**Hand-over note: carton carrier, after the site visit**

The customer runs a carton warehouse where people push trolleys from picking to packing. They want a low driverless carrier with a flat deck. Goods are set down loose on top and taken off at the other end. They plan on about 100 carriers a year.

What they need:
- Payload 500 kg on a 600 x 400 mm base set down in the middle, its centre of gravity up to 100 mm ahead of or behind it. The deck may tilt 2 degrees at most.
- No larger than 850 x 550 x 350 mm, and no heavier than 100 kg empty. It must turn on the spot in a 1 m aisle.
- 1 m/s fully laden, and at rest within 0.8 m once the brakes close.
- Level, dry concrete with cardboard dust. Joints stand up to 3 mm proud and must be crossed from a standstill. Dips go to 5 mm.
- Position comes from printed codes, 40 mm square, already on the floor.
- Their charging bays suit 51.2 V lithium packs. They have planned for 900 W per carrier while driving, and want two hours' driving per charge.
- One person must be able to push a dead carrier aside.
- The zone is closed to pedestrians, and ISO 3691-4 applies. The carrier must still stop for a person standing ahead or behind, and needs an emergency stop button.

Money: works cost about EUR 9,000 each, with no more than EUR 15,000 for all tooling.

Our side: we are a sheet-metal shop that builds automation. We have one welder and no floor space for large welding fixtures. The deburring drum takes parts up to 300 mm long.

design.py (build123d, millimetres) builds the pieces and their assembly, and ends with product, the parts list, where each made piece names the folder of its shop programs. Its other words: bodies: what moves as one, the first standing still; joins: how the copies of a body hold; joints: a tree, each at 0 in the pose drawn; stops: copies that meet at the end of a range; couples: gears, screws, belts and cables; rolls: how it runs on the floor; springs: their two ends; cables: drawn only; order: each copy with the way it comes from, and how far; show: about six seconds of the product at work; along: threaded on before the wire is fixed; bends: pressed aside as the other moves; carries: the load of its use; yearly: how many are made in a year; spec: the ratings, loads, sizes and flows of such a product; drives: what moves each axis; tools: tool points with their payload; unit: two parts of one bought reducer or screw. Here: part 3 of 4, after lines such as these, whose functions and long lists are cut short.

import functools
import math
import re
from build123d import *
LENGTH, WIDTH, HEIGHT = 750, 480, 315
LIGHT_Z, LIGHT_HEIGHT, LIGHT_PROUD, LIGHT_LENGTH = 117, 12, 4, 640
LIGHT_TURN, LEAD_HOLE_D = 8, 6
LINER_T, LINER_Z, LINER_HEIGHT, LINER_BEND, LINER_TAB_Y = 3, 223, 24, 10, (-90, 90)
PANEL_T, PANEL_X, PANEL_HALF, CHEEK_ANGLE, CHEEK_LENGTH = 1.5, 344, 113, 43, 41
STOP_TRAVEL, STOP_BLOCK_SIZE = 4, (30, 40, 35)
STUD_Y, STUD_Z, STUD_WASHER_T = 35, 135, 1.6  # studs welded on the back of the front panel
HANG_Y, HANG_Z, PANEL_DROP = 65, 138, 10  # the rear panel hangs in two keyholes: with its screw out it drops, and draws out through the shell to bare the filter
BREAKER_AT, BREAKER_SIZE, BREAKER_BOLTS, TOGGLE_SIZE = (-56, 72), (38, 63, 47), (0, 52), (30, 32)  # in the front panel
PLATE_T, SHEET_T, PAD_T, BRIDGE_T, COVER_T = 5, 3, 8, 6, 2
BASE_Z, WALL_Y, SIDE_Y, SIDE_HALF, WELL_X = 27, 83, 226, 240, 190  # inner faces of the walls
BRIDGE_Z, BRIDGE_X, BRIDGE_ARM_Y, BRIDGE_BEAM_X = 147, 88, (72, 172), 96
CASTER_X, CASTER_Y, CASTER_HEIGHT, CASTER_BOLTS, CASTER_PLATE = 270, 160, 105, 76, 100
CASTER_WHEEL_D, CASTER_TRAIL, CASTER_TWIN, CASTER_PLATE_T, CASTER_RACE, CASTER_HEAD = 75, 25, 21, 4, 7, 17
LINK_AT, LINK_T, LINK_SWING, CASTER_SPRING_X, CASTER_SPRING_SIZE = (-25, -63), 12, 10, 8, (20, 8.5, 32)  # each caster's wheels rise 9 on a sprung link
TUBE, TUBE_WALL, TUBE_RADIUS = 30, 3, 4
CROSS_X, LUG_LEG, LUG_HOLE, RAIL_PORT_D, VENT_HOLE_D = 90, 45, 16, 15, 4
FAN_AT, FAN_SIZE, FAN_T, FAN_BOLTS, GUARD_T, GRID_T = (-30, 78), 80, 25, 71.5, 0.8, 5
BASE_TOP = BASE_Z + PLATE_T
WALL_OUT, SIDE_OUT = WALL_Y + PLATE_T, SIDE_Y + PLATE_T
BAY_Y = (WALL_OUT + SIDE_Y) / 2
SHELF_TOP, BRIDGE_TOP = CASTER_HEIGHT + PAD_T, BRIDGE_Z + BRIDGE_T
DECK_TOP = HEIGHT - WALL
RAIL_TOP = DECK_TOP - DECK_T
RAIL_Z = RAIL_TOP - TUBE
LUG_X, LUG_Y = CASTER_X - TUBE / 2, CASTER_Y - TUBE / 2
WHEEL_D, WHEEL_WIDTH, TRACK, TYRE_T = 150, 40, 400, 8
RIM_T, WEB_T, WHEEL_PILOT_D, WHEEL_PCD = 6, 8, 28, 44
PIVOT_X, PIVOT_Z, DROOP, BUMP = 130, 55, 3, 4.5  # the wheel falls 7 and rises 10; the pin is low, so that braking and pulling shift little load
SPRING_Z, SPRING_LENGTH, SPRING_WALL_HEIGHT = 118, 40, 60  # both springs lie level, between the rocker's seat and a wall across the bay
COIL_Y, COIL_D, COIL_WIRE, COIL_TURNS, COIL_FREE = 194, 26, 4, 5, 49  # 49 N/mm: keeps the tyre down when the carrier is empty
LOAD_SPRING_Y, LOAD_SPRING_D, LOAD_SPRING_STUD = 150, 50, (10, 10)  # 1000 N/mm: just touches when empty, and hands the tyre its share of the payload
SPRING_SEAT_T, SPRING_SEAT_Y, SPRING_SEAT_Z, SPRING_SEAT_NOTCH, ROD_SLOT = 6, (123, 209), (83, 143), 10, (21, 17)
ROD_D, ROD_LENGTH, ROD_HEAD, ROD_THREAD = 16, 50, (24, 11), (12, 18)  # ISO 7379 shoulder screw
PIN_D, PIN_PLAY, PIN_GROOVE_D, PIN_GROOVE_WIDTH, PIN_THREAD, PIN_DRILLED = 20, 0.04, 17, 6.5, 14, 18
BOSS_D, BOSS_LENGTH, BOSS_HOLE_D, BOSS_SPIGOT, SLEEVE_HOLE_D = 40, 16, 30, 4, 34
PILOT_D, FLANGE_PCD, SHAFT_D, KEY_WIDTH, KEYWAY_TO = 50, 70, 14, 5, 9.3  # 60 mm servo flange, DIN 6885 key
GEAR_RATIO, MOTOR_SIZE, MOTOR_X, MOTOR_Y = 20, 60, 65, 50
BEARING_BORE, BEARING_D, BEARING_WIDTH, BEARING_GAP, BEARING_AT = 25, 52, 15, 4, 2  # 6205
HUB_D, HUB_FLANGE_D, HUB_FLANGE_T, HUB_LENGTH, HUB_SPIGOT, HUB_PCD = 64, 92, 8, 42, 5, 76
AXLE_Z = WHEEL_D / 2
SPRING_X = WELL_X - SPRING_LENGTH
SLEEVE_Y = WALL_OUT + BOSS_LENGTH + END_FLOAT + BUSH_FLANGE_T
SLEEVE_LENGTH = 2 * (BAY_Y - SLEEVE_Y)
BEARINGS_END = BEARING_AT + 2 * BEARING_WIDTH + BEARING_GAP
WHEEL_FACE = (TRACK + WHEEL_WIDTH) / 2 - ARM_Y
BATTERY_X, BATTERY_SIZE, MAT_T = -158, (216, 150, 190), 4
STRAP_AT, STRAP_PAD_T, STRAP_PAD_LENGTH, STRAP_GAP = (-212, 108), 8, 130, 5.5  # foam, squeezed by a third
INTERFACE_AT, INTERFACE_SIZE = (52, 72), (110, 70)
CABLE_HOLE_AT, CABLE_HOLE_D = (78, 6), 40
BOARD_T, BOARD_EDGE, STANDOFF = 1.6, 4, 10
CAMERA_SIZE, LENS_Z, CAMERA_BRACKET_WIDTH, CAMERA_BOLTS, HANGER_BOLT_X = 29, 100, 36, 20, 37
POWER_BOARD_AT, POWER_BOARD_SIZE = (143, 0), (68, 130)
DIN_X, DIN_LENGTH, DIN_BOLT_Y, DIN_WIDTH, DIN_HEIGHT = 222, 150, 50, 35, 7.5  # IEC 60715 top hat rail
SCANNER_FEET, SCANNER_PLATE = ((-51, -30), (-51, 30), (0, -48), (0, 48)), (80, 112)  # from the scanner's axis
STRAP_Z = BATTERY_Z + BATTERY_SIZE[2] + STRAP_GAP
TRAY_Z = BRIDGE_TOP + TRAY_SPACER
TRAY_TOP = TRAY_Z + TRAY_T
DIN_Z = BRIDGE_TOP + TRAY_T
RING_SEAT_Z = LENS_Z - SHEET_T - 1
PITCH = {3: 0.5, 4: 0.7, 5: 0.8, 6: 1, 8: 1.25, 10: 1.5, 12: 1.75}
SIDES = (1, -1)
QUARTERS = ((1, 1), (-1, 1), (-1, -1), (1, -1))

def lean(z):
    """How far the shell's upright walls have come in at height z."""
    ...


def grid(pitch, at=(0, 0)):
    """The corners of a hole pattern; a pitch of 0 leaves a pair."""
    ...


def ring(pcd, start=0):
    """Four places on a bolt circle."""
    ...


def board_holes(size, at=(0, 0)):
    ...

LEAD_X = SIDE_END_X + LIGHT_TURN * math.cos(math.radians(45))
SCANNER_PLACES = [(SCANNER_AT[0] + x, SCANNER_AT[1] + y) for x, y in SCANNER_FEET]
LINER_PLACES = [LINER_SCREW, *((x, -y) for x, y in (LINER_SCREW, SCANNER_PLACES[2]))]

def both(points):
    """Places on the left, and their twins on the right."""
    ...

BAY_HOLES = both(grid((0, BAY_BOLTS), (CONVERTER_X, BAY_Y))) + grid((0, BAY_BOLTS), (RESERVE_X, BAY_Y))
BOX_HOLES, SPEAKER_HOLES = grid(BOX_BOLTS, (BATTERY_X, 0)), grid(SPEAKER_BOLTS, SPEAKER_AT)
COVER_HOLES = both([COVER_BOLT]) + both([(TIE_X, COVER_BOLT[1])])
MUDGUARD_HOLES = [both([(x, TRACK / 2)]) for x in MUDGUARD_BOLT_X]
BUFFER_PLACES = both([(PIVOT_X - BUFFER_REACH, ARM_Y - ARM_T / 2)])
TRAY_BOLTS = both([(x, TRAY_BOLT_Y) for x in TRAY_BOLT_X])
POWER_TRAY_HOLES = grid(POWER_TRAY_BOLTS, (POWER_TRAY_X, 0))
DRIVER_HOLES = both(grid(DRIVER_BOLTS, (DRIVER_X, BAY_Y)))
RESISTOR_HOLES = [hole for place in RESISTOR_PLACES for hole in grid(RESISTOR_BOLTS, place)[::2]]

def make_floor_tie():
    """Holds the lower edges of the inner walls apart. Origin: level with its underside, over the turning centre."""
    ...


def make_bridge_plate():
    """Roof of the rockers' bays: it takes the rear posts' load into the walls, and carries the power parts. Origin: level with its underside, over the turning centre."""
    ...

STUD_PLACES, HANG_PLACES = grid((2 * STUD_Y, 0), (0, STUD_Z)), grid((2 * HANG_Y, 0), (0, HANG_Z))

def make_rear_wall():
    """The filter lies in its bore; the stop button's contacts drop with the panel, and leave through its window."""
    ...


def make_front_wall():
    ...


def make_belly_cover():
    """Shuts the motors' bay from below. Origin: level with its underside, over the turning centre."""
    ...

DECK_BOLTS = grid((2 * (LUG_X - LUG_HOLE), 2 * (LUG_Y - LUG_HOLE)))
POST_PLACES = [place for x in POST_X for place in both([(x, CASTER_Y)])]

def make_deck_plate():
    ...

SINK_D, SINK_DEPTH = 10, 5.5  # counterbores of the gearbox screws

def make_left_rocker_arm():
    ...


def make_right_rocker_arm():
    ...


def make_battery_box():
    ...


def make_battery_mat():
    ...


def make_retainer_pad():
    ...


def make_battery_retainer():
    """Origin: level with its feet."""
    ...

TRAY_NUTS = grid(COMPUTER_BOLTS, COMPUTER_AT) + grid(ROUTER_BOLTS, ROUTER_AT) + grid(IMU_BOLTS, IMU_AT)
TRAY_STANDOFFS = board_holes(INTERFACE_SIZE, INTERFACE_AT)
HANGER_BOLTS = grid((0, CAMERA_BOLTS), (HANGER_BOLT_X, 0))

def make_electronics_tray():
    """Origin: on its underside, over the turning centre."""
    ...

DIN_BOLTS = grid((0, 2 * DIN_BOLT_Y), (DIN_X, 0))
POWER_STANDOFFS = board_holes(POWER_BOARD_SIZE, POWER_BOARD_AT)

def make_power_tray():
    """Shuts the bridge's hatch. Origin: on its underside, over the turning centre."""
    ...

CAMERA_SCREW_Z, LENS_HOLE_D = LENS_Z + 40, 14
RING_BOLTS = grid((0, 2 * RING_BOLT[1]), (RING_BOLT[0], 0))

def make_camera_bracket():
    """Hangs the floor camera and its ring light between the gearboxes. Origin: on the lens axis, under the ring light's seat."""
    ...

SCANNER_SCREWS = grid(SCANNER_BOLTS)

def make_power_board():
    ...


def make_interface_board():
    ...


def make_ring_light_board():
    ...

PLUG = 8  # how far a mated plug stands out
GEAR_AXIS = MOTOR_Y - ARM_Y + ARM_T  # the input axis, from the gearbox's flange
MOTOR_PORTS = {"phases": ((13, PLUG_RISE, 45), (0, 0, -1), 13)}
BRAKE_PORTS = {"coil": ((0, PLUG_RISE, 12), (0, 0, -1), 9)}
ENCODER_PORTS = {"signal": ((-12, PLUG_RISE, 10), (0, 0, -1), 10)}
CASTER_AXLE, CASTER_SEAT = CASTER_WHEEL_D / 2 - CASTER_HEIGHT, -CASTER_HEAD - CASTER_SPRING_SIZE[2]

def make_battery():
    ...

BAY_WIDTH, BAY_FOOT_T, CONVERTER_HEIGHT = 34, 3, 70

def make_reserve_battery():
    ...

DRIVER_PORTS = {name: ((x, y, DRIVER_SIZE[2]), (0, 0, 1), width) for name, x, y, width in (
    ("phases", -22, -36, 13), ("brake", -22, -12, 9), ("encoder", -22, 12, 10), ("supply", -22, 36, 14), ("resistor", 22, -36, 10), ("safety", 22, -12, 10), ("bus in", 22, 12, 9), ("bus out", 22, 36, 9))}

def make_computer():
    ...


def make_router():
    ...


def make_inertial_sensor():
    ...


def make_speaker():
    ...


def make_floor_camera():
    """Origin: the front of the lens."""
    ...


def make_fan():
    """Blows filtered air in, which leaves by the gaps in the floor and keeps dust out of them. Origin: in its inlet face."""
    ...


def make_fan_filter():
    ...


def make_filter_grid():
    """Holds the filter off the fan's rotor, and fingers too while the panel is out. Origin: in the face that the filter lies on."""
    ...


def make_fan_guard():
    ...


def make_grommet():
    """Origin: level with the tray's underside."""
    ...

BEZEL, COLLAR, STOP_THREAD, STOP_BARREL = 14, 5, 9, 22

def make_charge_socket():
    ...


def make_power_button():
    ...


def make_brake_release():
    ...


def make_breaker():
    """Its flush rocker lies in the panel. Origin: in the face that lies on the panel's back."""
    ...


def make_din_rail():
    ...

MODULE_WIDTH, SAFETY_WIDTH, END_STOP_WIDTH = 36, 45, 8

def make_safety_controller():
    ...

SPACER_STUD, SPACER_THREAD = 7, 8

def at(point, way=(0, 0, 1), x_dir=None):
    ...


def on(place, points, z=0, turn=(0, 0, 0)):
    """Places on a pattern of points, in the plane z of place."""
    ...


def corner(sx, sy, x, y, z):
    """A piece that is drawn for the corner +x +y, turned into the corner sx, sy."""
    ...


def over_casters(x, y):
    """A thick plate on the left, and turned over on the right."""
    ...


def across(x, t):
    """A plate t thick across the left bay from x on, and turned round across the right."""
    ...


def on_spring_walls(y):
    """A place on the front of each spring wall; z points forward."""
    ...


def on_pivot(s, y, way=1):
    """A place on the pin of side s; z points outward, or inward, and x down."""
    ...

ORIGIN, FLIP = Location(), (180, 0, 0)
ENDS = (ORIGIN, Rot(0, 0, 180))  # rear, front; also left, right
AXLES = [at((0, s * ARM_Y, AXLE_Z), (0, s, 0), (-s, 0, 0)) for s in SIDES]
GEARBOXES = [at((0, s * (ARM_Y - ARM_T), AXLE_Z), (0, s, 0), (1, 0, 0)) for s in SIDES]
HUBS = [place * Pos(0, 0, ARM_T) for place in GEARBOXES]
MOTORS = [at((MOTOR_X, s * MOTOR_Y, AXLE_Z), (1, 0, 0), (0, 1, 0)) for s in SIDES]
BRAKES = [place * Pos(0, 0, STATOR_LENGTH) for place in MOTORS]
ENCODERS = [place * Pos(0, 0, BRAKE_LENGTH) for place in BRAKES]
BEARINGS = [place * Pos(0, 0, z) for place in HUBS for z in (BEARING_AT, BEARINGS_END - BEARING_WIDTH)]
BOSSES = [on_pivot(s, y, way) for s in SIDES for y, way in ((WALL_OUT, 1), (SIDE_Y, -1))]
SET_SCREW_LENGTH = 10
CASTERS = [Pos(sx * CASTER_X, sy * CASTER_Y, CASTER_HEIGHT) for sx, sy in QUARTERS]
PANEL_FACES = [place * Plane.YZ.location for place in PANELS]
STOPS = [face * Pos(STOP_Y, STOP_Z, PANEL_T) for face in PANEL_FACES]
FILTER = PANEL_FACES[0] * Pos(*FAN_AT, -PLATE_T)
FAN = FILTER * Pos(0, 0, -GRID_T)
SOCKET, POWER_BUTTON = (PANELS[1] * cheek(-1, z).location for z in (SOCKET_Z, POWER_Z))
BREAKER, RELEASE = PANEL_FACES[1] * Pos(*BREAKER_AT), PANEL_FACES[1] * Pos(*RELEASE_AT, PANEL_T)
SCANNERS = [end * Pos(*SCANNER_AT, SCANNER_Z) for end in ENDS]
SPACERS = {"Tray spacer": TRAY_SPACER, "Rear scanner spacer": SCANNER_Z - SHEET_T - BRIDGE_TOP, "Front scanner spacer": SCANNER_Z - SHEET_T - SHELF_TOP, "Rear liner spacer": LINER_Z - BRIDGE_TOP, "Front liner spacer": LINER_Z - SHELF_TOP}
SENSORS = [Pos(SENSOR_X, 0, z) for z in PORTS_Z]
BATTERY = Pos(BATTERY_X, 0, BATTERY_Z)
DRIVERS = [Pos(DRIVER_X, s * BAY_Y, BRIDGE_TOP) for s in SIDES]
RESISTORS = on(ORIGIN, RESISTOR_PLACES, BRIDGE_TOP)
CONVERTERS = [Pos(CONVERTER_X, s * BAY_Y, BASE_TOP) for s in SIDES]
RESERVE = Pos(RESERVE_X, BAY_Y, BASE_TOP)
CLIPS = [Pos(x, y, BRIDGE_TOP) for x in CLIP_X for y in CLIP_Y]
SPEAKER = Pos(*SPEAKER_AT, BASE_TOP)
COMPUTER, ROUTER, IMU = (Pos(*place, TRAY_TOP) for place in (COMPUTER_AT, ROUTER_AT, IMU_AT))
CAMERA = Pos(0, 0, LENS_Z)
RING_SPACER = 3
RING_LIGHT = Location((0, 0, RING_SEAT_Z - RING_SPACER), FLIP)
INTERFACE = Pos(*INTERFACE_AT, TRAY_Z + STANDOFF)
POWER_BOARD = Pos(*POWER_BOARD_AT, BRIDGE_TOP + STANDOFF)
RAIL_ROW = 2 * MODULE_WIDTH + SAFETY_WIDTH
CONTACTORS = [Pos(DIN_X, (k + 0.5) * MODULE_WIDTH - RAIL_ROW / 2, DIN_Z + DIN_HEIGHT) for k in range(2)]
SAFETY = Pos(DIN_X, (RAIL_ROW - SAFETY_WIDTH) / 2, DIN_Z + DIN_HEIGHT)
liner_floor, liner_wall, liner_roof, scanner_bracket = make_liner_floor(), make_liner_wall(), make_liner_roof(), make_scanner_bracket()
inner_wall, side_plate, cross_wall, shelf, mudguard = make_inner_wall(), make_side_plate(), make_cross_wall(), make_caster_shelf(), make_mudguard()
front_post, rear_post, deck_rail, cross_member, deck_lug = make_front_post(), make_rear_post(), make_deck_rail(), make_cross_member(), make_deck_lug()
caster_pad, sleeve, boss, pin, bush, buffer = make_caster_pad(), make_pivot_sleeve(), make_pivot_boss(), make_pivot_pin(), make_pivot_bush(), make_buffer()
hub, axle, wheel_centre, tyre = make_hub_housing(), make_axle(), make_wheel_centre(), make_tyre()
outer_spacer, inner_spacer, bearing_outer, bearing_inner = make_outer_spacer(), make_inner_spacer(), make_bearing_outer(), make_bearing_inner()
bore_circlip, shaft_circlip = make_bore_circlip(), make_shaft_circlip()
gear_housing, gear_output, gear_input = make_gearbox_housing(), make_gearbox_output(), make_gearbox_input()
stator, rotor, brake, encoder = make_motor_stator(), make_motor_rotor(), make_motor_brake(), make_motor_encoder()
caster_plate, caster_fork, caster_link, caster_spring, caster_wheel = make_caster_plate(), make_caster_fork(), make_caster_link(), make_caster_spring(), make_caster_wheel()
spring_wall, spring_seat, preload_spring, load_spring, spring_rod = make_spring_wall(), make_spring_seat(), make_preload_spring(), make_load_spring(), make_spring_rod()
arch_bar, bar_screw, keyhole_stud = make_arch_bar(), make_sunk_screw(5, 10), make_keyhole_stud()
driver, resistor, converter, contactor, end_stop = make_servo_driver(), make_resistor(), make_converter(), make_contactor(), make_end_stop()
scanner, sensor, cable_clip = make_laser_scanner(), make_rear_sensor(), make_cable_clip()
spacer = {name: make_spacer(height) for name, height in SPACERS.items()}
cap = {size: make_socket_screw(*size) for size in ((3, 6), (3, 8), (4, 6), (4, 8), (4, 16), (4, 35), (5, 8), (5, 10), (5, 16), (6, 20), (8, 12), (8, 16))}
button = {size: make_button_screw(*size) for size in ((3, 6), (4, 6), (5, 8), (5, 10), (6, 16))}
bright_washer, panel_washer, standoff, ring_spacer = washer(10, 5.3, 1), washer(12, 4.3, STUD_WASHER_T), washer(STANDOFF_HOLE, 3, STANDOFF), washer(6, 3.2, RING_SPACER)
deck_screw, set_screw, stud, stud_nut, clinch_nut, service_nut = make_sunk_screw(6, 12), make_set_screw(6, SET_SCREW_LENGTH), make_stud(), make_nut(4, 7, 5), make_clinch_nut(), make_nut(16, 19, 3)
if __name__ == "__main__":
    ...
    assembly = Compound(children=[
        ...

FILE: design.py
        Pos(0, 0, BASE_Z) * make_floor_tie(),  # Floor tie-1
        PANEL_FACES[0] * make_rear_wall(),  # Rear wall-1
        PANEL_FACES[1] * make_front_wall(),  # Front wall-1
        *[place * shelf for place in over_casters(0, 0)],  # Caster shelf
        Pos(0, 0, BRIDGE_Z) * make_bridge_plate(),  # Bridge plate-1
        *[place * boss for place in BOSSES],  # Pivot boss
        *[place * front_post for place in on(ORIGIN, POST_PLACES[:2], SHELF_TOP)],  # Front post
        *[place * rear_post for place in on(ORIGIN, POST_PLACES[2:], BRIDGE_TOP)],  # Rear post
        Pos(0, 0, BASE_Z - COVER_T) * make_belly_cover(),  # Belly cover-1
        *[place * button[4, 6] for place in on(ORIGIN, COVER_HOLES, BASE_Z - COVER_T, FLIP)],  # Cover screw
        *[Pos(0, s * TRACK / 2, 0) * mudguard for s in SIDES],  # Mudguard
        *[place * button[4, 6] for places, z in zip(MUDGUARD_HOLES, (BASE_TOP, BRIDGE_TOP)) for place in on(ORIGIN, places, z + PANEL_T)],  # Mudguard screw
        *[Pos(0, s * CASTER_Y, RAIL_Z) * deck_rail for s in SIDES],  # Deck rail
        *[Pos(x, 0, RAIL_Z) * cross_member for x in (CASTER_X, CROSS_X, -CROSS_X, -CASTER_X)],  # Cross member
        *[corner(*q, LUG_X, LUG_Y, RAIL_TOP - PAD_T) * Rot(0, 0, 180) * deck_lug for q in QUARTERS],  # Deck lug
        Pos(0, 0, RAIL_TOP) * make_deck_plate(),  # Deck plate-1
        *[place * cap[8, 16] for place in on(ORIGIN, POST_PLACES, RAIL_Z + TUBE_WALL)],  # Post screw
        *[place * deck_screw for place in on(ORIGIN, DECK_BOLTS, DECK_TOP)],  # Deck screw

        *[place * caster_plate for place in CASTERS],  # Caster plate
        *[place * caster_fork for place in CASTERS],  # Caster fork
        *[place * caster_link for place in CASTERS],  # Caster link
        *[place * Pos(CASTER_SPRING_X, 0, CASTER_SEAT) * caster_spring for place in CASTERS],  # Caster spring
        *[place * at((CASTER_TRAIL, s * CASTER_TWIN, CASTER_AXLE), (0, s, 0)) * caster_wheel for place in CASTERS for s in SIDES],  # Caster wheel
        *[hole * cap[8, 12] for place in CASTERS for hole in on(place, grid((CASTER_BOLTS, CASTER_BOLTS)), -CASTER_PLATE_T, FLIP)],  # Caster screw

        AXLES[0] * make_left_rocker_arm(),  # Left rocker arm-1
        AXLES[1] * make_right_rocker_arm(),  # Right rocker arm-1
        *[place * spring_seat for place in across(SPRING_X - SPRING_SEAT_T, SPRING_SEAT_T)],  # Spring seat
        *[place * preload_spring for place in on_spring_walls(COIL_Y)],  # Preload spring
        *[place * spring_rod for place in on_spring_walls(COIL_Y)],  # Spring rod
        *[place * load_spring for place in on_spring_walls(LOAD_SPRING_Y)],  # Load spring
        *[on_pivot(s, SLEEVE_Y) * sleeve for s in SIDES],  # Pivot sleeve
        *[on_pivot(s, y, way) * bush for s in SIDES for y, way in ((SLEEVE_Y, -1), (SLEEVE_Y + SLEEVE_LENGTH, 1))],  # Pivot bush
        *[on_pivot(s, WALL_OUT - BOSS_SPIGOT) * pin for s in SIDES],  # Pivot pin
        *[place * at((PIN_GROOVE_D / 2 + SET_SCREW_LENGTH, 0, BOSS_LENGTH / 2), (1, 0, 0)) * set_screw for place in BOSSES],  # Pin screw
        *[place * buffer for place in on(ORIGIN, BUFFER_PLACES, BRIDGE_Z, FLIP)],  # Buffer
        *[place * gear_housing for place in GEARBOXES],  # Gearbox housing
        *[place * gear_output for place in GEARBOXES],  # Gearbox output
        *[place * gear_input for place in MOTORS],  # Gearbox input

        *[hole * cap[5, 16] for place in AXLES for hole in on(place, ring(FLANGE_PCD, 45), -SINK_DEPTH)],  # Gearbox screw
        *[place * stator for place in MOTORS],  # Motor stator
        *[place * rotor for place in MOTORS],  # Motor rotor
        *[place * brake for place in BRAKES],  # Motor brake
        *[place * encoder for place in ENCODERS],  # Motor encoder
        *[hole * cap[4, 16] for place in MOTORS for hole in on(place, ring(FLANGE_PCD, 45), 7)],  # Motor screw
        *[place * hub for place in HUBS],  # Hub housing
        *[hole * cap[6, 20] for place in HUBS for hole in on(place, ring(HUB_PCD), HUB_FLANGE_T)],  # Hub screw
        *[place * bearing_outer for place in BEARINGS],  # Bearing outer ring
        *[place * bearing_inner for place in BEARINGS],  # Bearing inner ring
        *[place * Pos(0, 0, BEARING_AT + BEARING_WIDTH) * outer_spacer for place in HUBS],  # Outer spacer
        *[place * Pos(0, 0, BEARING_AT + BEARING_WIDTH) * inner_spacer for place in HUBS],  # Inner spacer
        *[place * Pos(0, 0, BEARINGS_END) * bore_circlip for place in HUBS],  # Bore circlip
        *[place * Location((0, 0, BEARING_AT), FLIP) * shaft_circlip for place in HUBS],  # Shaft circlip
        *[place * axle for place in HUBS],  # Axle
        *[place * Pos(0, 0, WHEEL_FACE) * wheel_centre for place in HUBS],  # Wheel centre
        *[place * Pos(0, 0, WHEEL_FACE) * tyre for place in HUBS],  # Tyre
        *[hole * button[6, 16] for place in HUBS for hole in on(place, ring(WHEEL_PCD, 45), WHEEL_FACE)],  # Wheel screw

        FAN * make_fan(),  # Fan-1
        FILTER * make_fan_filter(),  # Air filter-1
        FILTER * make_filter_grid(),  # Filter grid-1
        FAN * Pos(0, 0, -FAN_T) * make_fan_guard(),  # Fan guard-1
        *[place * cap[4, 35] for place in on(FAN, grid((FAN_BOLTS, FAN_BOLTS)), -FAN_T - GUARD_T, FLIP)],  # Fan screw
        *[place * keyhole_stud for place in on(PANEL_FACES[0], HANG_PLACES, 0, FLIP)],  # Keyhole stud
        *[place * stud for place in on(PANEL_FACES[1], STUD_PLACES, 0, FLIP)],  # Panel stud
        *[place * panel_washer for place in on(PANEL_FACES[1], STUD_PLACES, -PLATE_T, FLIP)],  # Panel washer
        *[place * stud_nut for place in on(PANEL_FACES[1], STUD_PLACES, -PLATE_T - STUD_WASHER_T, FLIP)],  # Panel nut
        SOCKET * make_charge_socket(),  # Charge socket-1
        POWER_BUTTON * make_power_button(),  # Power button-1
        RELEASE * make_brake_release(),  # Brake release switch-1
        *[place * Location((0, 0, -PANEL_T), FLIP) * service_nut for place in (SOCKET, POWER_BUTTON, RELEASE)],  # Service nut
        BREAKER * make_breaker(),  # Breaker-1
        *[place * button[3, 6] for place in on(BREAKER, grid(BREAKER_BOLTS), PANEL_T)],  # Breaker screw

        *[place * spacer["Rear scanner spacer"] for place in on(ENDS[0], SCANNER_PLACES, BRIDGE_TOP)],  # Rear scanner spacer
        *[place * spacer["Front scanner spacer"] for place in on(ENDS[1], SCANNER_PLACES, SHELF_TOP)],  # Front scanner spacer
        *[place * Pos(0, 0, -SHEET_T) * scanner_bracket for place in SCANNERS],  # Scanner bracket
        *[place * scanner for place in SCANNERS],  # Laser scanner
        *[hole * cap[5, 8] for place in SCANNERS for hole in on(place, SCANNER_SCREWS, -SHEET_T, FLIP)],  # Scanner screw
        *[hole * cap[5, 8] for place in SCANNERS for hole in on(place, SCANNER_FEET)],  # Bracket screw
        *[place * spacer["Rear liner spacer"] for place in on(ENDS[0], LINER_PLACES, BRIDGE_TOP)],  # Rear liner spacer
        *[place * spacer["Front liner spacer"] for place in on(ENDS[1], LINER_PLACES, SHELF_TOP)],  # Front liner spacer
        *[end * Pos(0, 0, LINER_Z) * liner_floor for end in ENDS],  # Liner floor
        *[end * Pos(0, 0, LINER_Z + LINER_T) * liner_wall for end in ENDS],  # Liner wall
        *[end * Pos(0, 0, LINER_Z + LINER_T + LINER_HEIGHT) * liner_roof for end in ENDS],  # Liner roof
        *[place * button[5, 8] for end in ENDS for place in on(end, LINER_PLACES, LINER_Z + LINER_T)],  # Liner screw
        *[place * sensor for place in SENSORS],  # Rear sensor

        Pos(BATTERY_X, 0, BASE_TOP) * make_battery_box(),  # Battery box-1
        *[place * button[4, 6] for place in on(ORIGIN, BOX_HOLES, BASE_TOP + PANEL_T)],  # Box screw
        Pos(BATTERY_X, 0, BASE_TOP + PANEL_T) * make_battery_mat(),  # Battery mat-1
        BATTERY * make_battery(),  # Battery-1
        Pos(STRAP_AT[0], 0, SHELF_TOP) * make_battery_retainer(),  # Battery retainer-1
        Pos(STRAP_AT[0], 0, STRAP_Z - STRAP_PAD_T) * make_retainer_pad(),  # Retainer pad-1
        *[place * cap[5, 10] for place in on(ORIGIN, both([STRAP_AT]), SHELF_TOP + SHEET_T)],  # Retainer screw
        CONVERTERS[0] * converter,  # Converter 24 V-1
        CONVERTERS[1] * converter,  # Converter 12 V-1
        RESERVE * make_reserve_battery(),  # Reserve battery-1
        *[place * cap[5, 8] for place in on(ORIGIN, BAY_HOLES, BASE_TOP + BAY_FOOT_T)],  # Bay screw
        SPEAKER * make_speaker(),  # Speaker-1
        *[place * cap[4, 6] for place in on(ORIGIN, SPEAKER_HOLES, BASE_TOP + 2)],  # Speaker screw
        *[place * driver for place in DRIVERS],  # Servo driver
        *[place * cap[4, 8] for place in on(ORIGIN, DRIVER_HOLES, BRIDGE_TOP + 2)],  # Driver screw
        *[place * resistor for place in RESISTORS[:2]],  # Braking resistor
        RESISTORS[2] * resistor,  # Precharge resistor-1
        *[place * cap[3, 8] for place in on(ORIGIN, RESISTOR_HOLES, BRIDGE_TOP + 2)],  # Resistor screw
        *[place * cable_clip for place in CLIPS],  # Cable clip

        Pos(0, 0, BRIDGE_TOP) * make_power_tray(),  # Power tray-1
        *[place * spacer["Tray spacer"] for place in on(ORIGIN, TRAY_BOLTS, BRIDGE_TOP)],  # Tray spacer
        *[place * cap[5, 8] for place in on(ORIGIN, POWER_TRAY_HOLES, DIN_Z) + on(ORIGIN, TRAY_BOLTS, TRAY_TOP)],  # Tray screw
        *[place * clinch_nut for place in on(ORIGIN, DIN_BOLTS, BRIDGE_TOP, FLIP) + on(ORIGIN, TRAY_NUTS, TRAY_Z, FLIP)],  # Clinch nut
        *[place * standoff for place in on(ORIGIN, POWER_STANDOFFS, BRIDGE_TOP) + on(ORIGIN, TRAY_STANDOFFS, TRAY_Z)],  # Standoff
        *[place * cap[3, 6] for place in on(POWER_BOARD, board_holes(POWER_BOARD_SIZE), BOARD_T) + on(INTERFACE, board_holes(INTERFACE_SIZE), BOARD_T)],  # Board screw
        POWER_BOARD * make_power_board(),  # Power board-1
        Pos(DIN_X, 0, DIN_Z) * make_din_rail(),  # Equipment rail-1
        *[place * cap[4, 6] for place in on(ORIGIN, DIN_BOLTS, DIN_Z + 1)],  # Rail screw
        *[place * contactor for place in CONTACTORS],  # Contactor
        SAFETY * make_safety_controller(),  # Safety controller-1
        *[Pos(DIN_X, s * (RAIL_ROW + END_STOP_WIDTH) / 2, DIN_Z + DIN_HEIGHT) * end_stop for s in SIDES],  # Rail end stop

        Pos(0, 0, TRAY_Z) * make_electronics_tray(),  # Electronics tray-1
        Pos(*CABLE_HOLE_AT, TRAY_Z) * make_grommet(),  # Grommet-1
        COMPUTER * make_computer(),  # Computer-1
        ROUTER * make_router(),  # Router-1
        IMU * make_inertial_sensor(),  # Inertial sensor-1
        *[place * cap[4, 8] for place in on(ORIGIN, TRAY_NUTS, TRAY_TOP + 2)],  # Unit screw
        INTERFACE * make_interface_board(),  # Interface board-1
        Pos(0, 0, RING_SEAT_Z) * make_camera_bracket(),  # Camera bracket-1
        *[place * cap[3, 6] for place in on(ORIGIN, HANGER_BOLTS, TRAY_TOP)],  # Hanger screw
        CAMERA * make_floor_camera(),  # Floor camera-1
        *[at((CAMERA_SIZE / 2 + SHEET_T, s * CAMERA_BOLTS / 2, CAMERA_SCREW_Z), (1, 0, 0)) * cap[3, 8] for s in SIDES],  # Camera screw
        RING_LIGHT * make_ring_light_board(),  # Ring light board-1
        *[place * ring_spacer for place in on(RING_LIGHT, RING_BOLTS, -RING_SPACER)],  # Ring light spacer
        *[place * cap[3, 8] for place in on(RING_LIGHT, RING_BOLTS, BOARD_T)],  # Ring light screw
    ])


# ================================================================ the product
def some(name, *numbers):
    return [f"{name}-{n}" for n in numbers]


def every(name, count):
    return some(name, *range(1, count + 1))


def share(name, k, count):
    """The copies that belong to unit k, where each unit has count of them."""
    return some(name, *range((k - 1) * count + 1, k * count + 1))


def made(material, finish, **more):
    return {"material": material, "finish": finish, **more}


def unit(name, finish, grams, material="steel", **more):
    return {"bought": name, "finish": finish, "material": material, "grams": grams, **more}


def thread(d, start, way, length, male=False, pitch=None):
    return {"male": male, "d": d, "pitch": pitch or PITCH[d], "from": list(start), "to": list(Vector(start) + Vector(way) * length)}


def put(copies, way=(0, 0, 1), travel=40):
    return {"put": [copies] if isinstance(copies, str) else copies, "from": list(way), "travel": travel}


def group(name, *steps):
    return {"group": name, "steps": list(steps)}


def first(copies):
    return {"put": [copies] if isinstance(copies, str) else copies}


FRAME_PAINT, PANEL_PAINT, ZINC, ALUMINIUM = "#26272a paint", "#3d3e43 paint", "zinc steel", "aluminium"
STEEL = "mild steel S235"
MADE = {
    "Shell": made("ABS", "#281f8f paint"),
    "Shell key": made("ABS", "black plastic"),
    **{name: made("ABS", "#18181b plastic") for name in ("Liner floor", "Liner wall", "Liner roof")},
    "Rear panel": made("steel DC01", PANEL_PAINT),
    "Front panel": made("steel DC01", PANEL_PAINT),
    "Light diffuser": made("acrylic", "#ff7d85 plastic"),
    "Light end cap": made("TPU", "#ff7d85 plastic"),
    "Skirt pad": made("rubber EPDM", "black rubber"),
    **{name: made(STEEL, FRAME_PAINT) for name in (
        "Base plate", "Side plate", "Cross wall", "Floor tie", "Rear wall", "Front wall", "Caster shelf", "Pivot boss", "Front post", "Rear post",
        "Deck rail", "Cross member", "Deck lug", "Caster pad", "Pivot sleeve", "Arch bar")},
    "Keyhole stud": made(STEEL, PANEL_PAINT),
    **{name: made("structural steel S355", FRAME_PAINT) for name in ("Inner wall", "Bridge plate", "Left rocker arm", "Right rocker arm", "Spring wall", "Spring seat")},
    "Preload spring": made("spring steel", "blackened steel"),
    **{name: made(STEEL, ZINC) for name in ("Battery retainer", "Camera bracket", "Scanner bracket")},
    "Deck plate": made("aluminium 6061-T6", ALUMINIUM),
    "Hub housing": made("aluminium 6061-T6", ALUMINIUM),
    "Axle": made("steel C45", "blackened steel"),
    "Pivot pin": made("hardened shaft steel", "steel"),
    "Outer spacer": made("free-cutting steel 11SMnPb30", "steel"),
    "Inner spacer": made("free-cutting steel 11SMnPb30", "steel"),
    "Battery box": made("steel DC01", ZINC),
    "Mudguard": made("steel DC01", ZINC),
    "Battery mat": made("rubber EPDM", "black rubber"),
    "Retainer pad": made("foam", "black rubber"),
    **{name: made("aluminium 5052-H32", ALUMINIUM) for name in ("Electronics tray", "Power tray", "Belly cover")},
    **{name: made("FR4", "green plastic") for name in ("Power board", "Interface board", "Ring light board")},
}

MOTOR = "brushless servo motor, 60 mm frame, 48 V 400 W 1.27 N m 3000 rpm, with 24 V 1.3 N m spring brake and 2500 line encoder"
GEARBOX = "right-angle planetary gearbox, 60 mm frame, 20:1, 40 N m, 70 N m peak"
CASTER = "sprung twin-wheel swivel castor 75 mm, polyurethane, ball bearings, 300 kg; 100 N preload, 110 N/mm, 9 mm travel"
WHEEL = "drive wheel 150 x 40, 92 Shore A polyurethane cast on a steel centre and ground true, 300 kg"
RESISTOR = "aluminium-housed resistor 10 ohm 50 W"
STOP_BUTTON = "emergency stop switch head 22 mm, latching, twist to release"
BLACK, GREY = "black plastic", "light grey plastic"
BOUGHT = {
    "Motor stator": unit(MOTOR, "#222226 paint", 1000, "aluminium"),
    "Motor rotor": unit(MOTOR, "steel", 400),
    "Motor brake": unit(MOTOR, "#222226 paint", 400),
    "Motor encoder": unit(MOTOR, BLACK, 100, "plastic"),
    "Gearbox housing": unit(GEARBOX, ALUMINIUM, 1150, "aluminium", threads=[*(thread(5, (x, y, 0), (0, 0, -1), 12) for x, y in ring(FLANGE_PCD, 45)), *(thread(4, (MOTOR_X, y, GEAR_AXIS + z), (-1, 0, 0), 12) for y, z in ring(FLANGE_PCD, 45))]),
    "Gearbox output": unit(GEARBOX, "steel", 600),
    "Gearbox input": unit(GEARBOX, "steel", 130),
    "Bearing outer ring": {"bought": "BEARING 6205"},
    "Bearing inner ring": {"bought": "BEARING 6205"},
    "Bore circlip": unit("circlip DIN 472 52 x 2", "blackened steel", 8, "spring steel", flexible=True),
    "Shaft circlip": unit("circlip DIN 471 25 x 1.2", "blackened steel", 2, "spring steel", flexible=True),
    "Wheel centre": unit(WHEEL, ZINC, 1450),
    "Tyre": unit(WHEEL, "#34353a plastic", 170, "polyurethane"),
    "Pivot bush": unit("flanged plain bush 20 x 23 x 21.5, steel with PTFE lining", "steel", 20),
    "Buffer": unit("rubber buffer 25 x 10 with M6 x 6 stud", "black rubber", 14, "rubber", threads=[thread(6, (0, 0, 0), (0, 0, -1), BRIDGE_T, male=True)]),
    "Load spring": unit("polyurethane spring buffer 50 x 40 with M10 x 10 stud, 90 Shore A, 1000 N/mm, 10 mm stroke", "#b5501e rubber", 115, "polyurethane rubber",
                        threads=[thread(LOAD_SPRING_STUD[0], (0, 0, 0), (0, 0, -1), LOAD_SPRING_STUD[1], male=True)]),
    "Spring rod": unit("shoulder screw ISO 7379 16 x 50, M12", "blackened steel", 130, threads=[thread(ROD_THREAD[0], (0, 0, 0), (0, 0, -1), ROD_THREAD[1], male=True)]),
    "Caster plate": unit(CASTER, ZINC, 420),
    "Caster fork": unit(CASTER, ZINC, 500),
    "Caster link": unit(CASTER, ZINC, 220),
    "Caster spring": unit(CASTER, "#b5501e rubber", 10, "polyurethane rubber"),
    "Caster wheel": unit(CASTER, "#34353a plastic", 160, "polyurethane"),
    "Battery": unit("LiFePO4 battery pack 16S 51.2 V 20 Ah, 60 A, with BMS protection, thermistor, CAN and carrying handle", "#2b2f36 plastic", 9500, "plastic"),
    "Reserve battery": unit("NiMH reserve battery 24 V 2 Ah, with its own charger, thermistor and 3 A fuse", "#2b2f36 plastic", 650, "plastic"),
    "Servo driver": unit("servo driver 48 V, 15 A, 30 A peak, CANopen, safe stop 1 and torque off, braking chopper, 24 V brake output with release input", "#222226 paint", 480, "aluminium"),
    "Braking resistor": unit(RESISTOR, "#c8a24a paint", 35, "aluminium"),
    "Precharge resistor": unit(RESISTOR, "#c8a24a paint", 35, "aluminium"),
    "Converter 24 V": unit("DC/DC converter 48 V to 24 V 100 W", ALUMINIUM, 400, "aluminium"),
    "Converter 12 V": unit("DC/DC converter 48 V to 12 V 100 W", ALUMINIUM, 400, "aluminium"),
    "Breaker": unit("panel DC circuit breaker with flush rocker, 2 pole 80 V 40 A", BLACK, 220, "plastic", threads=[thread(3, (x, y, 0), (0, 0, -1), 6) for x, y in grid(BREAKER_BOLTS)]),
    "Contactor": unit("DC contactor 80 V 63 A, 24 V coil, mirror contact, rail clip", GREY, 260, "plastic"),
    "Safety controller": unit("two-channel safety controller PL e, 24 V 6 W, with speed monitor and Ethernet, rail clip", "#e6c11c plastic", 320, "plastic"),
    "Rail end stop": unit("rail end clamp 8 mm, clip on", GREY, 10, "plastic"),
    "Equipment rail": unit("top hat rail 35 x 7.5, 150 long", ZINC, 50),
    "Computer": unit("fanless computer 12 V 25 W", "#222226 paint", 750, "aluminium"),
    "Router": unit("dual-band wireless router 12 V 5 W", GREY, 150, "plastic"),
    "Speaker": unit("cased splash-proof warning speaker with its own tune player, 12 V 2 W", BLACK, 70, "plastic"),
    "Inertial sensor": unit("six-axis inertial sensor 5 V 0.2 W", "#d0691c plastic", 20, "plastic"),
    "Floor camera": unit("USB camera 29 mm with lens, 5 V 2 W", BLACK, 90, "aluminium", threads=[thread(3, (CAMERA_SIZE / 2, y, CAMERA_SCREW_Z - LENS_Z), (-1, 0, 0), 6) for _, y in grid((0, CAMERA_BOLTS))]),
    "Laser scanner": unit("safety laser scanner 270 degrees, IEC 61496 type 3, PL d, two OSSD outputs, 24 V 6 W", BLACK, 800, "aluminium", threads=[thread(5, (x, y, 0), (0, 0, 1), 8) for x, y in SCANNER_SCREWS]),
    "Rear sensor": unit("flat infrared distance sensor 5 V 0.1 W, self-adhesive", BLACK, 4, "ABS"),
    "Fan": unit("fan 80 x 25, 12 V 2 W", BLACK, 85, "plastic"),
    "Fan guard": unit("stamped finger guard 80 mm", ZINC, 8),
    "Filter grid": unit("moulded filter guard 80 x 5", BLACK, 14, "ABS"),
    "Air filter": unit("open-cell filter mat 76 x 5", "black rubber", 1, "foam"),
    "Grommet": unit("open grommet for a 40 mm hole in 3 mm sheet", "black rubber", 3, "rubber"),
    "Cable clip": unit("self-adhesive cable clip 6 mm", "white plastic", 0.5, "PA6"),
    "Light contact pins": unit("spring pin connector, 2 pole 12 V 3 A, 3 mm stroke, self-adhesive", BLACK, 4, "ABS"),
    "Light contact pad": unit("contact pad for spring pins, 2 pole 12 V 3 A, self-adhesive", BLACK, 4, "ABS"),
    "LED tape": unit("self-adhesive red LED tape 8 mm, 12 V 5 W", "#ff2030 plastic", 14, "polyimide"),
    "Stop switch": unit(STOP_BUTTON, "#2a2522 plastic", 20, "plastic", threads=[thread(22, (0, 0, 0), (0, 0, -1), STOP_THREAD, male=True, pitch=1)]),
    "Stop collar": unit(STOP_BUTTON, "#d9b521 plastic", 4, "plastic"),
    "Stop head": unit(STOP_BUTTON, "#a81c24 plastic", 14, "plastic"),
    "Stop contacts": unit("clip-on switch contact block, 2 NC, 24 V 3 A", BLACK, 30, "plastic"),
    "Stop nut": unit("panel nut M22 x 1", BLACK, 3, "plastic", threads=[thread(22, (0, 0, 0), (0, 0, 1), 6, pitch=1)]),
    "Charge socket": unit("keyed charge socket 16 mm, 2 pole, 60 V 10 A", "chrome", 15, "brass", threads=[thread(16, (0, 0, 0), (0, 0, -1), 18, male=True, pitch=1)]),
    **{name: unit(sold_as, "chrome", 15, "brass", threads=[thread(16, (0, 0, 0), (0, 0, -1), 18, male=True, pitch=1)])
       for name, sold_as in (("Power button", "push button 16 mm, 24 V 1 A"), ("Brake release switch", "key switch 16 mm, 2 pole, 24 V 3 A"))},
    "Service nut": unit("panel nut M16 x 1", "chrome", 3, "brass", threads=[thread(16, (0, 0, 0), (0, 0, 1), 3, pitch=1)]),
    **{name: unit(f"hexagon spacer M5 x {height:g}, male and female", ZINC, round(0.43 * height), threads=[thread(5, (0, 0, 0), (0, 0, -1), SPACER_STUD, male=True), thread(5, (0, 0, height), (0, 0, -1), SPACER_THREAD)])
       for name, height in SPACERS.items()},
    "Ring light spacer": unit("spacer sleeve 3.2 x 6 x 3", "white plastic", 0.1, "PA6"),
    "Carton": unit("carton 365 x 300 x 305", "#a18a5b paint", 700, "card", prop=True),
    **{name: {"bought": size, "finish": "stainless steel"} for name, size in (("Bright washer", "ISO7089 M5"), ("Skirt screw", "ISO7380 M5x10"), ("Panel screw", "ISO7380 M5x8"))},
    **{name: {"bought": size, "finish": "blackened steel"} for name, size in (("Breaker screw", "ISO7380 M3x6"), ("Liner screw", "ISO7380 M5x8"))},
    "Panel washer": unit("heavy washer DIN 7349 4.3 x 12 x 1.6", ZINC, 1.2),
    "Panel stud": unit("weld stud ISO 13918 PT M4 x 12, unplated", "steel", 1.2, STEEL, threads=[thread(4, (0, 0, 1), (0, 0, 1), 11, male=True)]),
    **{name: {"bought": size} for size, names in {
        "ISO4762 M3x6": ["Board screw", "Hanger screw"], "ISO4762 M3x8": ["Camera screw", "Ring light screw", "Resistor screw"],
        "ISO4762 M4x6": ["Rail screw", "Speaker screw"], "ISO4762 M4x8": ["Driver screw", "Unit screw"], "ISO4762 M4x16": ["Motor screw"], "ISO4762 M4x35": ["Fan screw"],
        "ISO4762 M5x8": ["Bay screw", "Tray screw", "Scanner screw", "Bracket screw"], "ISO4762 M5x10": ["Retainer screw"], "ISO4762 M5x16": ["Gearbox screw"],
        "ISO4762 M6x20": ["Hub screw"], "ISO4762 M8x12": ["Caster screw"], "ISO4762 M8x16": ["Post screw"],
        "ISO7380 M4x6": ["Box screw", "Cover screw", "Mudguard screw"], "ISO7380 M6x16": ["Wheel screw"], "ISO10642 M5x10": ["Bar screw"], "ISO10642 M6x12": ["Deck screw"], "ISO4026 M6x10": ["Pin screw"],
        "ISO10511 M4": ["Panel nut"], "CLINCH M4": ["Clinch nut"], "STANDOFF M3x10": ["Standoff"],
    }.items() for name in names},
}

SIDE_NAMES = (("left", 1, 1), ("right", 2, -1))  # name, copy number, sign of y
CASTER_NAMES = ("rear left", "front left", "front right", "rear right")
ARMS = {"left": "Left rocker arm-1", "right": "Right rocker arm-1"}
bodies, joints, joins, stops, springs = {"chassis": ["Base plate-1"]}, [], [], [], []
for side, k, s in SIDE_NAMES:
    bodies[f"{side} rocker"] = [
        ARMS[side], *(f"{name}-{k}" for name in ("Spring seat", "Pivot sleeve", "Gearbox housing", "Motor stator", "Motor brake", "Motor encoder", "Hub housing", "Outer spacer", "Bore circlip")),
        *share("Pivot bush", k, 2), *share("Bearing outer ring", k, 2), *share("Gearbox screw", k, 4), *share("Motor screw", k, 4), *share("Hub screw", k, 4)]
    bodies[f"{side} wheel"] = [*(f"{name}-{k}" for name in ("Axle", "Gearbox output", "Inner spacer", "Shaft circlip", "Wheel centre", "Tyre")), *share("Bearing inner ring", k, 2), *share("Wheel screw", k, 4)]
    bodies[f"{side} rotor"] = [f"Motor rotor-{k}", f"Gearbox input-{k}"]
    joints += [  # the carrier's weight and the floor set each rocker against its springs
        {"name": f"{side} suspension", "type": "hinge", "on": "chassis", "moves": f"{side} rocker", "at": [PIVOT_X, s * BAY_Y, PIVOT_Z], "axis": [0, 1, 0], "range": [-DROOP, BUMP], "holds_by": "load"},
        {"name": f"{side} drive", "type": "hinge", "on": f"{side} rocker", "moves": f"{side} wheel", "at": [0, s * TRACK / 2, AXLE_Z], "axis": [0, 1, 0]},
        {"name": f"{side} motor", "type": "hinge", "on": f"{side} rocker", "moves": f"{side} rotor", "at": [MOTOR_X, s * MOTOR_Y, AXLE_Z], "axis": [1, 0, 0]}]
    stops += [{"joint": f"{side} suspension", "at": -DROOP, "between": [f"Spring seat-{k}", f"Spring rod-{k}"]}, {"joint": f"{side} suspension", "at": BUMP, "between": [ARMS[side], f"Buffer-{k}"]}]
    springs += [{"copy": f"Preload spring-{k}", "from": ["chassis", [WELL_X, s * COIL_Y, SPRING_Z]], "to": [f"{side} rocker", [SPRING_X, s * COIL_Y, SPRING_Z]]}]
    joins += [[copy, f"Axle-{k}", "press"] for copy in share("Bearing inner ring", k, 2)]  # k6; the outer rings slide into H7, between shoulder and circlip
    joins += [[copy, f"Pivot sleeve-{k}", "press"] for copy in share("Pivot bush", k, 2)]
    joins += [[copy, "Shell-1", "glue"] for copy in (f"LED tape-{k}", f"Light diffuser-{k}", f"Light contact pad-{k}", *share("Light end cap", k, 2))]
    joins += [[copy, f"Side plate-{k}", "glue"] for copy in share("Skirt pad", k, 2)] + [[f"Light contact pins-{k}", "Bridge plate-1", "glue"]]
    joins += [[f"Liner wall-{k}", f"{name}-{k}", "glue"] for name in ("Liner floor", "Liner roof")]  # solvent cement
    # MAG fillet welds
    joins += [[f"{name}-{k}", ARMS[side], "weld"] for name in ("Spring seat", "Pivot sleeve")]
    joins += [[f"{name}-{k}", f"{wall}-{k}", "weld"] for name in ("Spring wall", "Caster pad") for wall in ("Inner wall", "Side plate")] + [[f"Spring wall-{k}", "Bridge plate-1", "weld"]]
    joins += [[copy, f"Inner wall-{k}", "weld"] for copy in ("Base plate-1", "Floor tie-1", "Rear wall-1", "Front wall-1", "Bridge plate-1", f"Cross wall-{k}", f"Caster shelf-{k}", f"Pivot boss-{2 * k - 1}")]
    joins += [[copy, f"Side plate-{k}", "weld"] for copy in ("Base plate-1", "Bridge plate-1", f"Cross wall-{k}", f"Caster shelf-{k}", f"Pivot boss-{2 * k}")]
    joins += [[f"Cross wall-{k}", "Base plate-1", "weld"], [f"Rear post-{k}", "Bridge plate-1", "weld"]] + [[f"{name}-{k}", f"Caster shelf-{k}", "weld"] for name in ("Cross wall", "Front post")]
    joins += [[copy, f"Deck rail-{k}", "weld"] for copy in every("Cross member", 4) + share("Deck lug", k, 2)]
    joins += [[f"Keyhole stud-{k}", "Rear panel-1", "weld"], [f"Panel stud-{k}", "Front panel-1", "weld"]]  # stud welds
for k, (name, (sx, sy)) in enumerate(zip(CASTER_NAMES, QUARTERS), 1):
    x, y = sx * CASTER_X, sy * CASTER_Y
    bodies[f"{name} fork"], bodies[f"{name} link"] = [f"Caster fork-{k}", f"Caster spring-{k}"], [f"Caster link-{k}"]
    bodies[f"{name} twin"] = share("Caster wheel", k, 2)  # each wheel of a twin turns by itself
    joints += [
        {"name": f"{name} swivel", "type": "hinge", "on": "chassis", "moves": f"{name} fork", "at": [x, y, CASTER_HEIGHT - CASTER_RACE], "axis": [0, 0, 1]},
        {"name": f"{name} suspension", "type": "hinge", "on": f"{name} fork", "moves": f"{name} link", "at": [x + LINK_AT[0], y, CASTER_HEIGHT + LINK_AT[1]], "axis": [0, -1, 0], "range": [0, LINK_SWING], "holds_by": "load"},
        {"name": f"{name} roll", "type": "hinge", "on": f"{name} link", "moves": f"{name} twin", "at": [x + CASTER_TRAIL, y, CASTER_WHEEL_D / 2], "axis": [0, 1, 0]}]
    stops += [{"joint": f"{name} suspension", "at": end, "between": [f"Caster link-{k}", f"Caster fork-{k}"]} for end in (0, LINK_SWING)]
    springs += [{"copy": f"Caster spring-{k}", "from": [f"{name} fork", [x + CASTER_SPRING_X, y, CASTER_HEIGHT - CASTER_HEAD]], "to": [f"{name} link", [x + CASTER_SPRING_X, y, CASTER_HEIGHT + CASTER_SEAT]]}]
    joins += [[f"Deck lug-{k}", f"Cross member-{1 if sx > 0 else 4}", "weld"]]
for k, (name, way) in enumerate((("rear stop", -1), ("front stop", 1)), 1):
    bodies[f"{name} head"] = [f"Stop head-{k}"]
    joints += [{"name": name, "type": "slide", "on": "chassis", "moves": f"{name} head", "at": list(STOPS[k - 1].position), "axis": [way, 0, 0], "range": [0, STOP_TRAVEL], "holds_by": [f"Stop head-{k}", f"Stop switch-{k}"]}]
POWER_INSERTS, TRAY_INSERTS = every("Clinch nut", 2) + every("Standoff", 4), some("Clinch nut", *range(3, 3 + len(TRAY_NUTS))) + share("Standoff", 2, 4)
RAIL_DEVICES = ["Rail end stop-2", "Contactor-1", "Contactor-2", "Safety controller-1", "Rail end stop-1"]
joins += [[copy, "Power tray-1", "press"] for copy in POWER_INSERTS] + [[copy, "Electronics tray-1", "press"] for copy in TRAY_INSERTS]
joins += [[copy, "Equipment rail-1", "clamp"] for copy in RAIL_DEVICES] + [[f"Stop contacts-{k}", f"Stop switch-{k}", "clamp"] for k in (1, 2)]
joins += [["Rear sensor-1", "Liner roof-1", "glue"], ["Rear sensor-2", "Liner floor-1", "glue"], ["Shell key-1", "Shell-1", "glue"]]
joins += [[copy, "Bridge plate-1", "glue"] for copy in every("Cable clip", len(CLIPS))]
joins += [["Retainer pad-1", "Battery retainer-1", "glue"], ["Shell-1", "Deck plate-1", "rests"], ["Carton-1", "Shell-1", "rests"]]

ABOVE, BELOW, REAR, FRONT = (0, 0, 1), (0, 0, -1), (1, 0, 0), (-1, 0, 0)


def walls(side, k, s):
    return [
        group(f"{side} inner wall", first(f"Inner wall-{k}"), put(f"Pivot boss-{2 * k - 1}", (0, s, 0))),
        group(f"{side} side plate", first(f"Side plate-{k}"), put(f"Pivot boss-{2 * k}", (0, -s, 0))),
        put(f"@{side} inner wall"), put(f"Cross wall-{k}"), put([f"Spring wall-{k}", f"Caster pad-{k}"], (0, s, 0)), put(f"@{side} side plate", (0, s, 0))]


def caster(n):
    return [put([*(f"Caster {part}-{n}" for part in ("plate", "fork", "link", "spring")), *share("Caster wheel", n, 2)], BELOW, 110), put(share("Caster screw", n, 4), BELOW, 100)]


def rocker(side, k, s):
    """Built on the bench with its drive, and lifted in from below. It hangs low while the slack preload spring goes in, and the rod draws it up; the wheel goes on through the arch."""
    out, inward = (0, s, 0), (0, -s, 0)
    inner, outer = (some("Bearing outer ring", n) + some("Bearing inner ring", n) for n in (2 * k - 1, 2 * k))
    return [
        group(f"{side} hub", first(f"Hub housing-{k}"), put(inner, out, 50), put([f"Outer spacer-{k}", f"Inner spacer-{k}"], out), put(outer, out), put(f"Bore circlip-{k}", out), put(f"Axle-{k}", out, 60), put(f"Shaft circlip-{k}", inward)),
        group(f"{side} rocker", first(ARMS[side]), put(f"Pivot sleeve-{k}", inward, 70), put(f"Spring seat-{k}"),
              put(f"Pivot bush-{2 * k - 1}", inward), put(f"Pivot bush-{2 * k}", out),
              put([f"Gearbox {part}-{k}" for part in ("housing", "output", "input")], inward, 50), put(share("Gearbox screw", k, 4), out),
              put([f"Motor {part}-{k}" for part in ("stator", "rotor", "brake", "encoder")], REAR), put(share("Motor screw", k, 4), REAR, 170),
              put(f"@{side} hub", out, 50), put(share("Hub screw", k, 4), out, 60)),
        {"put": [f"Load spring-{k}"], "path": [[-15, 0, 0], [0, 0, -150]]},
        put(f"@{side} rocker", BELOW, 160), put(f"Pivot pin-{k}", out, 160), put(share("Pin screw", k, 2), BELOW),
        put(f"Preload spring-{k}", BELOW, 140), {"put": [f"Spring rod-{k}"], "path": [[-96, 0, 0], [0, 0, -150]]},
        put([f"Wheel centre-{k}", f"Tyre-{k}"], out, 70), put(share("Wheel screw", k, 4), out), put(f"Arch bar-{k}", out), put(share("Bar screw", k, 2), out)]


def scanner_end(name, k):
    sensors = [put("Rear sensor-1"), put("Rear sensor-2", BELOW)] if name == "Rear" else []
    return [
        put(every(f"{name} scanner spacer", 4) + every(f"{name} liner spacer", 3)),
        group(f"{name} scanner", first(f"Scanner bracket-{k}"), put(f"Laser scanner-{k}"), put(share("Scanner screw", k, 4), BELOW)),
        put(f"@{name} scanner", ABOVE, 110), put(share("Bracket screw", k, 4), ABOVE, 100),
        group(f"{name} liner", first(f"Liner floor-{k}"), put(f"Liner wall-{k}"), put(f"Liner roof-{k}"), *sensors),
        put(f"@{name} liner", ABOVE, 80), put(share("Liner screw", k, 3))]


SERVICE_WAY = tuple(Plane(SOCKET).z_dir)
# Screws go in with medium threadlocker; those next to the shell and the liners have a nylon patch instead, which doesn't craze them.
order = [
    # welded chassis
    first("Base plate-1"), *(step for side in SIDE_NAMES for step in walls(*side)), put("Floor tie-1", BELOW), put("Rear wall-1", REAR), put("Front wall-1", FRONT),
    put(every("Caster shelf", 2)), put("Bridge plate-1"), put(every("Front post", 2) + every("Rear post", 2)),
    # end panels
    *({"put": [copy], "path": [[-10, 0, 0], [0, 0, -120]]} for copy in ("Filter grid-1", "Fan-1", "Fan guard-1")),
    {"put": every("Fan screw", 4), "path": [[-37, 0, 0], [0, 10, 0], [0, 0, -120]]}, put("Air filter-1", REAR),
    group("rear panel", first("Rear panel-1"), put(every("Keyhole stud", 2), FRONT), put(["Stop switch-1", "Stop collar-1", "Stop head-1"], REAR, 60), put("Stop nut-1", FRONT, 60)),

    group("front panel", first("Front panel-1"), put(every("Panel stud", 2), REAR), put(["Charge socket-1", "Power button-1"], SERVICE_WAY), put(every("Service nut", 2), tuple(-v for v in SERVICE_WAY)),
          put("Brake release switch-1", FRONT), put("Service nut-3", REAR),
          put(["Stop switch-2", "Stop collar-2", "Stop head-2"], FRONT, 60), put("Stop nut-2", REAR, 60)),
    {"put": ["@rear panel"], "path": [[0, 0, -PANEL_DROP], [70, 0, 0]]}, put("Bright washer-3", REAR), put("Panel screw-1", REAR),
    put("@front panel", FRONT, 70), *(put(every(name, 2), REAR, 20) for name in ("Panel washer", "Panel nut")), put("Bright washer-4", FRONT), put("Panel screw-2", FRONT),
    {"put": ["Stop contacts-1"], "path": [[-20, 0, 0], [0, 0, -120]]}, {"put": ["Stop contacts-2"], "path": [[20, 0, 0], [0, 0, 240]]}, {"put": ["Breaker-1"], "path": [[40, 0, 0], [0, 0, 240]]}, put(every("Breaker screw", 2), FRONT),
    # running gear
    put(every("Buffer", 2), BELOW, 150), *(step for n in range(1, 5) for step in caster(n)), *(step for side in SIDE_NAMES for step in rocker(*side)),
    put("Belly cover-1", BELOW), put(every("Cover screw", 4), BELOW), put(every("Mudguard", 2), ABOVE, 150), put(every("Mudguard screw", 4), ABOVE, 150),
    *(put(share("Skirt pad", k, 2), (0, s, 0)) for _, k, s in SIDE_NAMES),
    # electrics
    put(["Converter 24 V-1", "Converter 12 V-1", "Reserve battery-1", "Speaker-1"], ABOVE, 260), put(every("Bay screw", len(BAY_HOLES)) + every("Speaker screw", 2), ABOVE, 100),
    put("Battery box-1", ABOVE, 260), put(every("Box screw", 4)), put("Battery mat-1", ABOVE, 260),
    put([*every("Servo driver", 2), *every("Braking resistor", 2), "Precharge resistor-1", *every("Light contact pins", 2), *every("Cable clip", len(CLIPS))], ABOVE, 130), put(every("Driver screw", 8) + every("Resistor screw", 6)),
    group("power tray", first("Power tray-1"), put(POWER_INSERTS, BELOW), put("Equipment rail-1"), put(every("Rail screw", 2)),
          *(put(copy, (0, 1, 0), 200) for copy in RAIL_DEVICES),  # each also clips on and off from above
          put("Power board-1"), put(every("Board screw", 4))),
    put("@power tray", ABOVE, 160), put(every("Tray screw", 4)), put(every("Tray spacer", 4)),
    group("camera", first("Camera bracket-1"), put("Floor camera-1", FRONT), put(every("Camera screw", 2), REAR),
          put(every("Ring light spacer", 2), BELOW), put("Ring light board-1", BELOW), put(every("Ring light screw", 2), BELOW)),
    group("electronics tray", first("Electronics tray-1"), put(TRAY_INSERTS, BELOW), put("Grommet-1"), put("@camera", BELOW), put(every("Hanger screw", 2)),
          put(["Computer-1", "Router-1", "Inertial sensor-1", "Interface board-1"]), put(every("Unit screw", len(TRAY_NUTS)) + share("Board screw", 2, 4))),
    put("@electronics tray", ABOVE, 200), put(share("Tray screw", 2, 4)),
    *scanner_end("Rear", 1), *scanner_end("Front", 2),
    put("Battery-1", ABOVE, 260), group("retainer", first("Battery retainer-1"), put("Retainer pad-1", BELOW, 130)), put("@retainer", ABOVE, 180), put(every("Retainer screw", 2)),
    # deck and shell
    group("deck", first(every("Cross member", 4)), put("Deck rail-1", (0, 1, 0)), put("Deck rail-2", (0, -1, 0)), put(every("Deck lug", 4)), put("Deck plate-1"), put(every("Deck screw", 4))),
    put("@deck"), put(every("Post screw", 4), ABOVE, 50),
    group("shell", first("Shell-1"), put("Shell key-1", BELOW), *(put(f"{name}-{k}", (0, s, 0)) for _, k, s in SIDE_NAMES for name in ("LED tape", "Light diffuser")),
          *(put(f"Light end cap-{n}", (sx, sy, 0)) for n, (sx, sy) in enumerate(QUARTERS, 1)), *(put(f"Light contact pad-{k}", (-1, -s, 0)) for _, k, s in SIDE_NAMES)),
    put("@shell", ABOVE, 300), *(put(f"{name}-{k}", (0, s, 0)) for _, k, s in SIDE_NAMES for name in ("Bright washer", "Skirt screw")),
    put("Carton-1"),
]


def port(place, ports, name, dy=0):
    """The tip of a unit's plug, and the way out of it; dy sets two leads of one plug apart."""
    point, way, _ = ports[name]
    tip = Plane(place * at(Vector(point) + Vector(way) * PLUG + Vector(0, dy, 0), way))
    return tip.origin, tip.z_dir


def pad(board, point, dy=0):
    """A plug on a board."""
    top = Plane(board * Pos(point[0], point[1] + dy, BOARD_T))
    return top.origin, top.z_dir


def cable(d, finish, start, way, end, rides=None):
    """A cable from plug to plug, its corners bent to 3.5 d. way lists the runs: "z170" goes to that height, "x40z170" there on the slant, "y" or "xy" to where
    the far plug is, "+20" so far straight out of the first plug. With rides, the first plug is on that body, and the first two bends hang free as a loop."""
    corners = [start[0]]
    for run in way.split():
        sizes = dict(re.findall(r"([xyz])([-.\d]*)", run))
        to = [float(sizes[axis] or far) if axis in sizes else here for axis, here, far in zip("xyz", corners[-1], end[0])]
        corners.append(Vector(to) if sizes else start[0] + start[1] * float(run))
    marks = [start]
    for a, b, c in zip(corners, corners[1:], corners[2:]):
        before, after = (b - a).normalized(), (c - b).normalized()
        reach = 3.5 * d * math.tan(math.radians(before.get_angle(after)) / 2)
        marks += [(b - before * reach, before), (b + after * reach, after)]
    marks.append((end[0], -end[1]))
    if rides:
        del marks[2:4]
    through = [[rides if rides and n < 2 else "chassis", [round(v, 1) for v in point], [round(v, 3) for v in heading]]
               for n, (point, heading) in enumerate(marks) if n in (0, len(marks) - 1) or min((point - marks[m][0]).length for m in (n - 1, -1)) > 3]
    return {"d": d, "finish": finish, "through": through}


# Rails
#   51.2 V, 25 A: battery > 40 A breaker, worked from the front panel > power board; the charge socket goes to the battery's own 10 A charge port.
#   51.2 V switched, 2 x 10 A (30 A peak each): power board > contactor 1 > contactor 2 > power board > 20 A fuses > servo drivers.
#     Contactor 1 closes first, and charges the drivers with 5.8 A at most through the 10 ohm resistor across contactor 2, which follows after 0.3 s.
#     Above 59 V each driver's chopper turns its braking energy, 200 J a laden stop, into heat in its own 10 ohm 50 W resistor.
#   24 V, 4 A: 5 A blade fuse > converter > safety controller > scanners, contactor coils, the drivers' logic and brakes; it also keeps the reserve battery charged.
#   24 V reserve, 1 A: reserve battery > key switch > the safety controller's feed-through terminals > each driver's release input > brakes.
#     So a dead carrier can be pushed; the key's second pole keeps the contactors open meanwhile.
#   12 V, 7 A: 5 A blade fuse > converter > interface board, 7 A fuse > computer and router, and through a 2 A fuse ring light, fan, speaker and,
#     over spring pins that the shell lifts off, the light strips.
#   5 V, 0.5 A and 3.3 V: interface board > its controller, inertial sensor, rear sensors. The camera runs on the computer's USB.
# Each motor has three leads to its own driver: phases, brake (the driver's 24 V brake output) and encoder.
# RS-232 joins computer and interface board; CAN joins interface board, drivers and battery.
# Each stop button's two contacts and both scanners' safety outputs go to the safety controller, whose lead to each driver also brings back the encoder for its
# speed monitor. It has the drivers ramp down (safe stop 1), then takes their torque off and drops both contactors; the brakes close.
# The scanners don't see the middle of either flank, so the speed monitor holds turns to 40 degrees a second, 0.3 m/s at the corners, and the speaker warns first.
# The power button pulls the battery's wake line low; the interface board reads the same line, and asks for the restart.
RED, DARK, ORANGE, GREEN, SIGNAL, YELLOW, BLUE = "red rubber", "black rubber", "orange rubber", "green rubber", "grey rubber", "yellow rubber", "blue rubber"
TAPE_ENDS = [(Vector(LEAD_X - 1.5, s * (WIDTH / 2 - lean(LIGHT_Z) - LIGHT_TURN / 2), LIGHT_Z), Vector(0, -s, 0)) for s in SIDES]
cables = [
    *(cable(d, finish, port(places[k - 1], ports, lead), ways[k - 1], port(DRIVERS[k - 1], DRIVER_PORTS, socket), f"{side} rocker") for side, k, _ in SIDE_NAMES for d, finish, places, ports, lead, socket, ways in (
        (6.5, ORANGE, MOTORS, MOTOR_PORTS, "phases", "phases", ("x76 z178 y108 x124 z224 xy z", "x76 z180 y x124 z226 x z")),
        (4, DARK, BRAKES, BRAKE_PORTS, "coil", "brake", ("x60 z188 y138 x124 z216 xy z", "x60 z189 y-181 x120 z216 xy z")),
        (5, GREEN, ENCODERS, ENCODER_PORTS, "signal", "encoder", ("x48 z197 y182 x124 z232 xy z", "x48 z197 y-140 x124 z232 xy z")))),
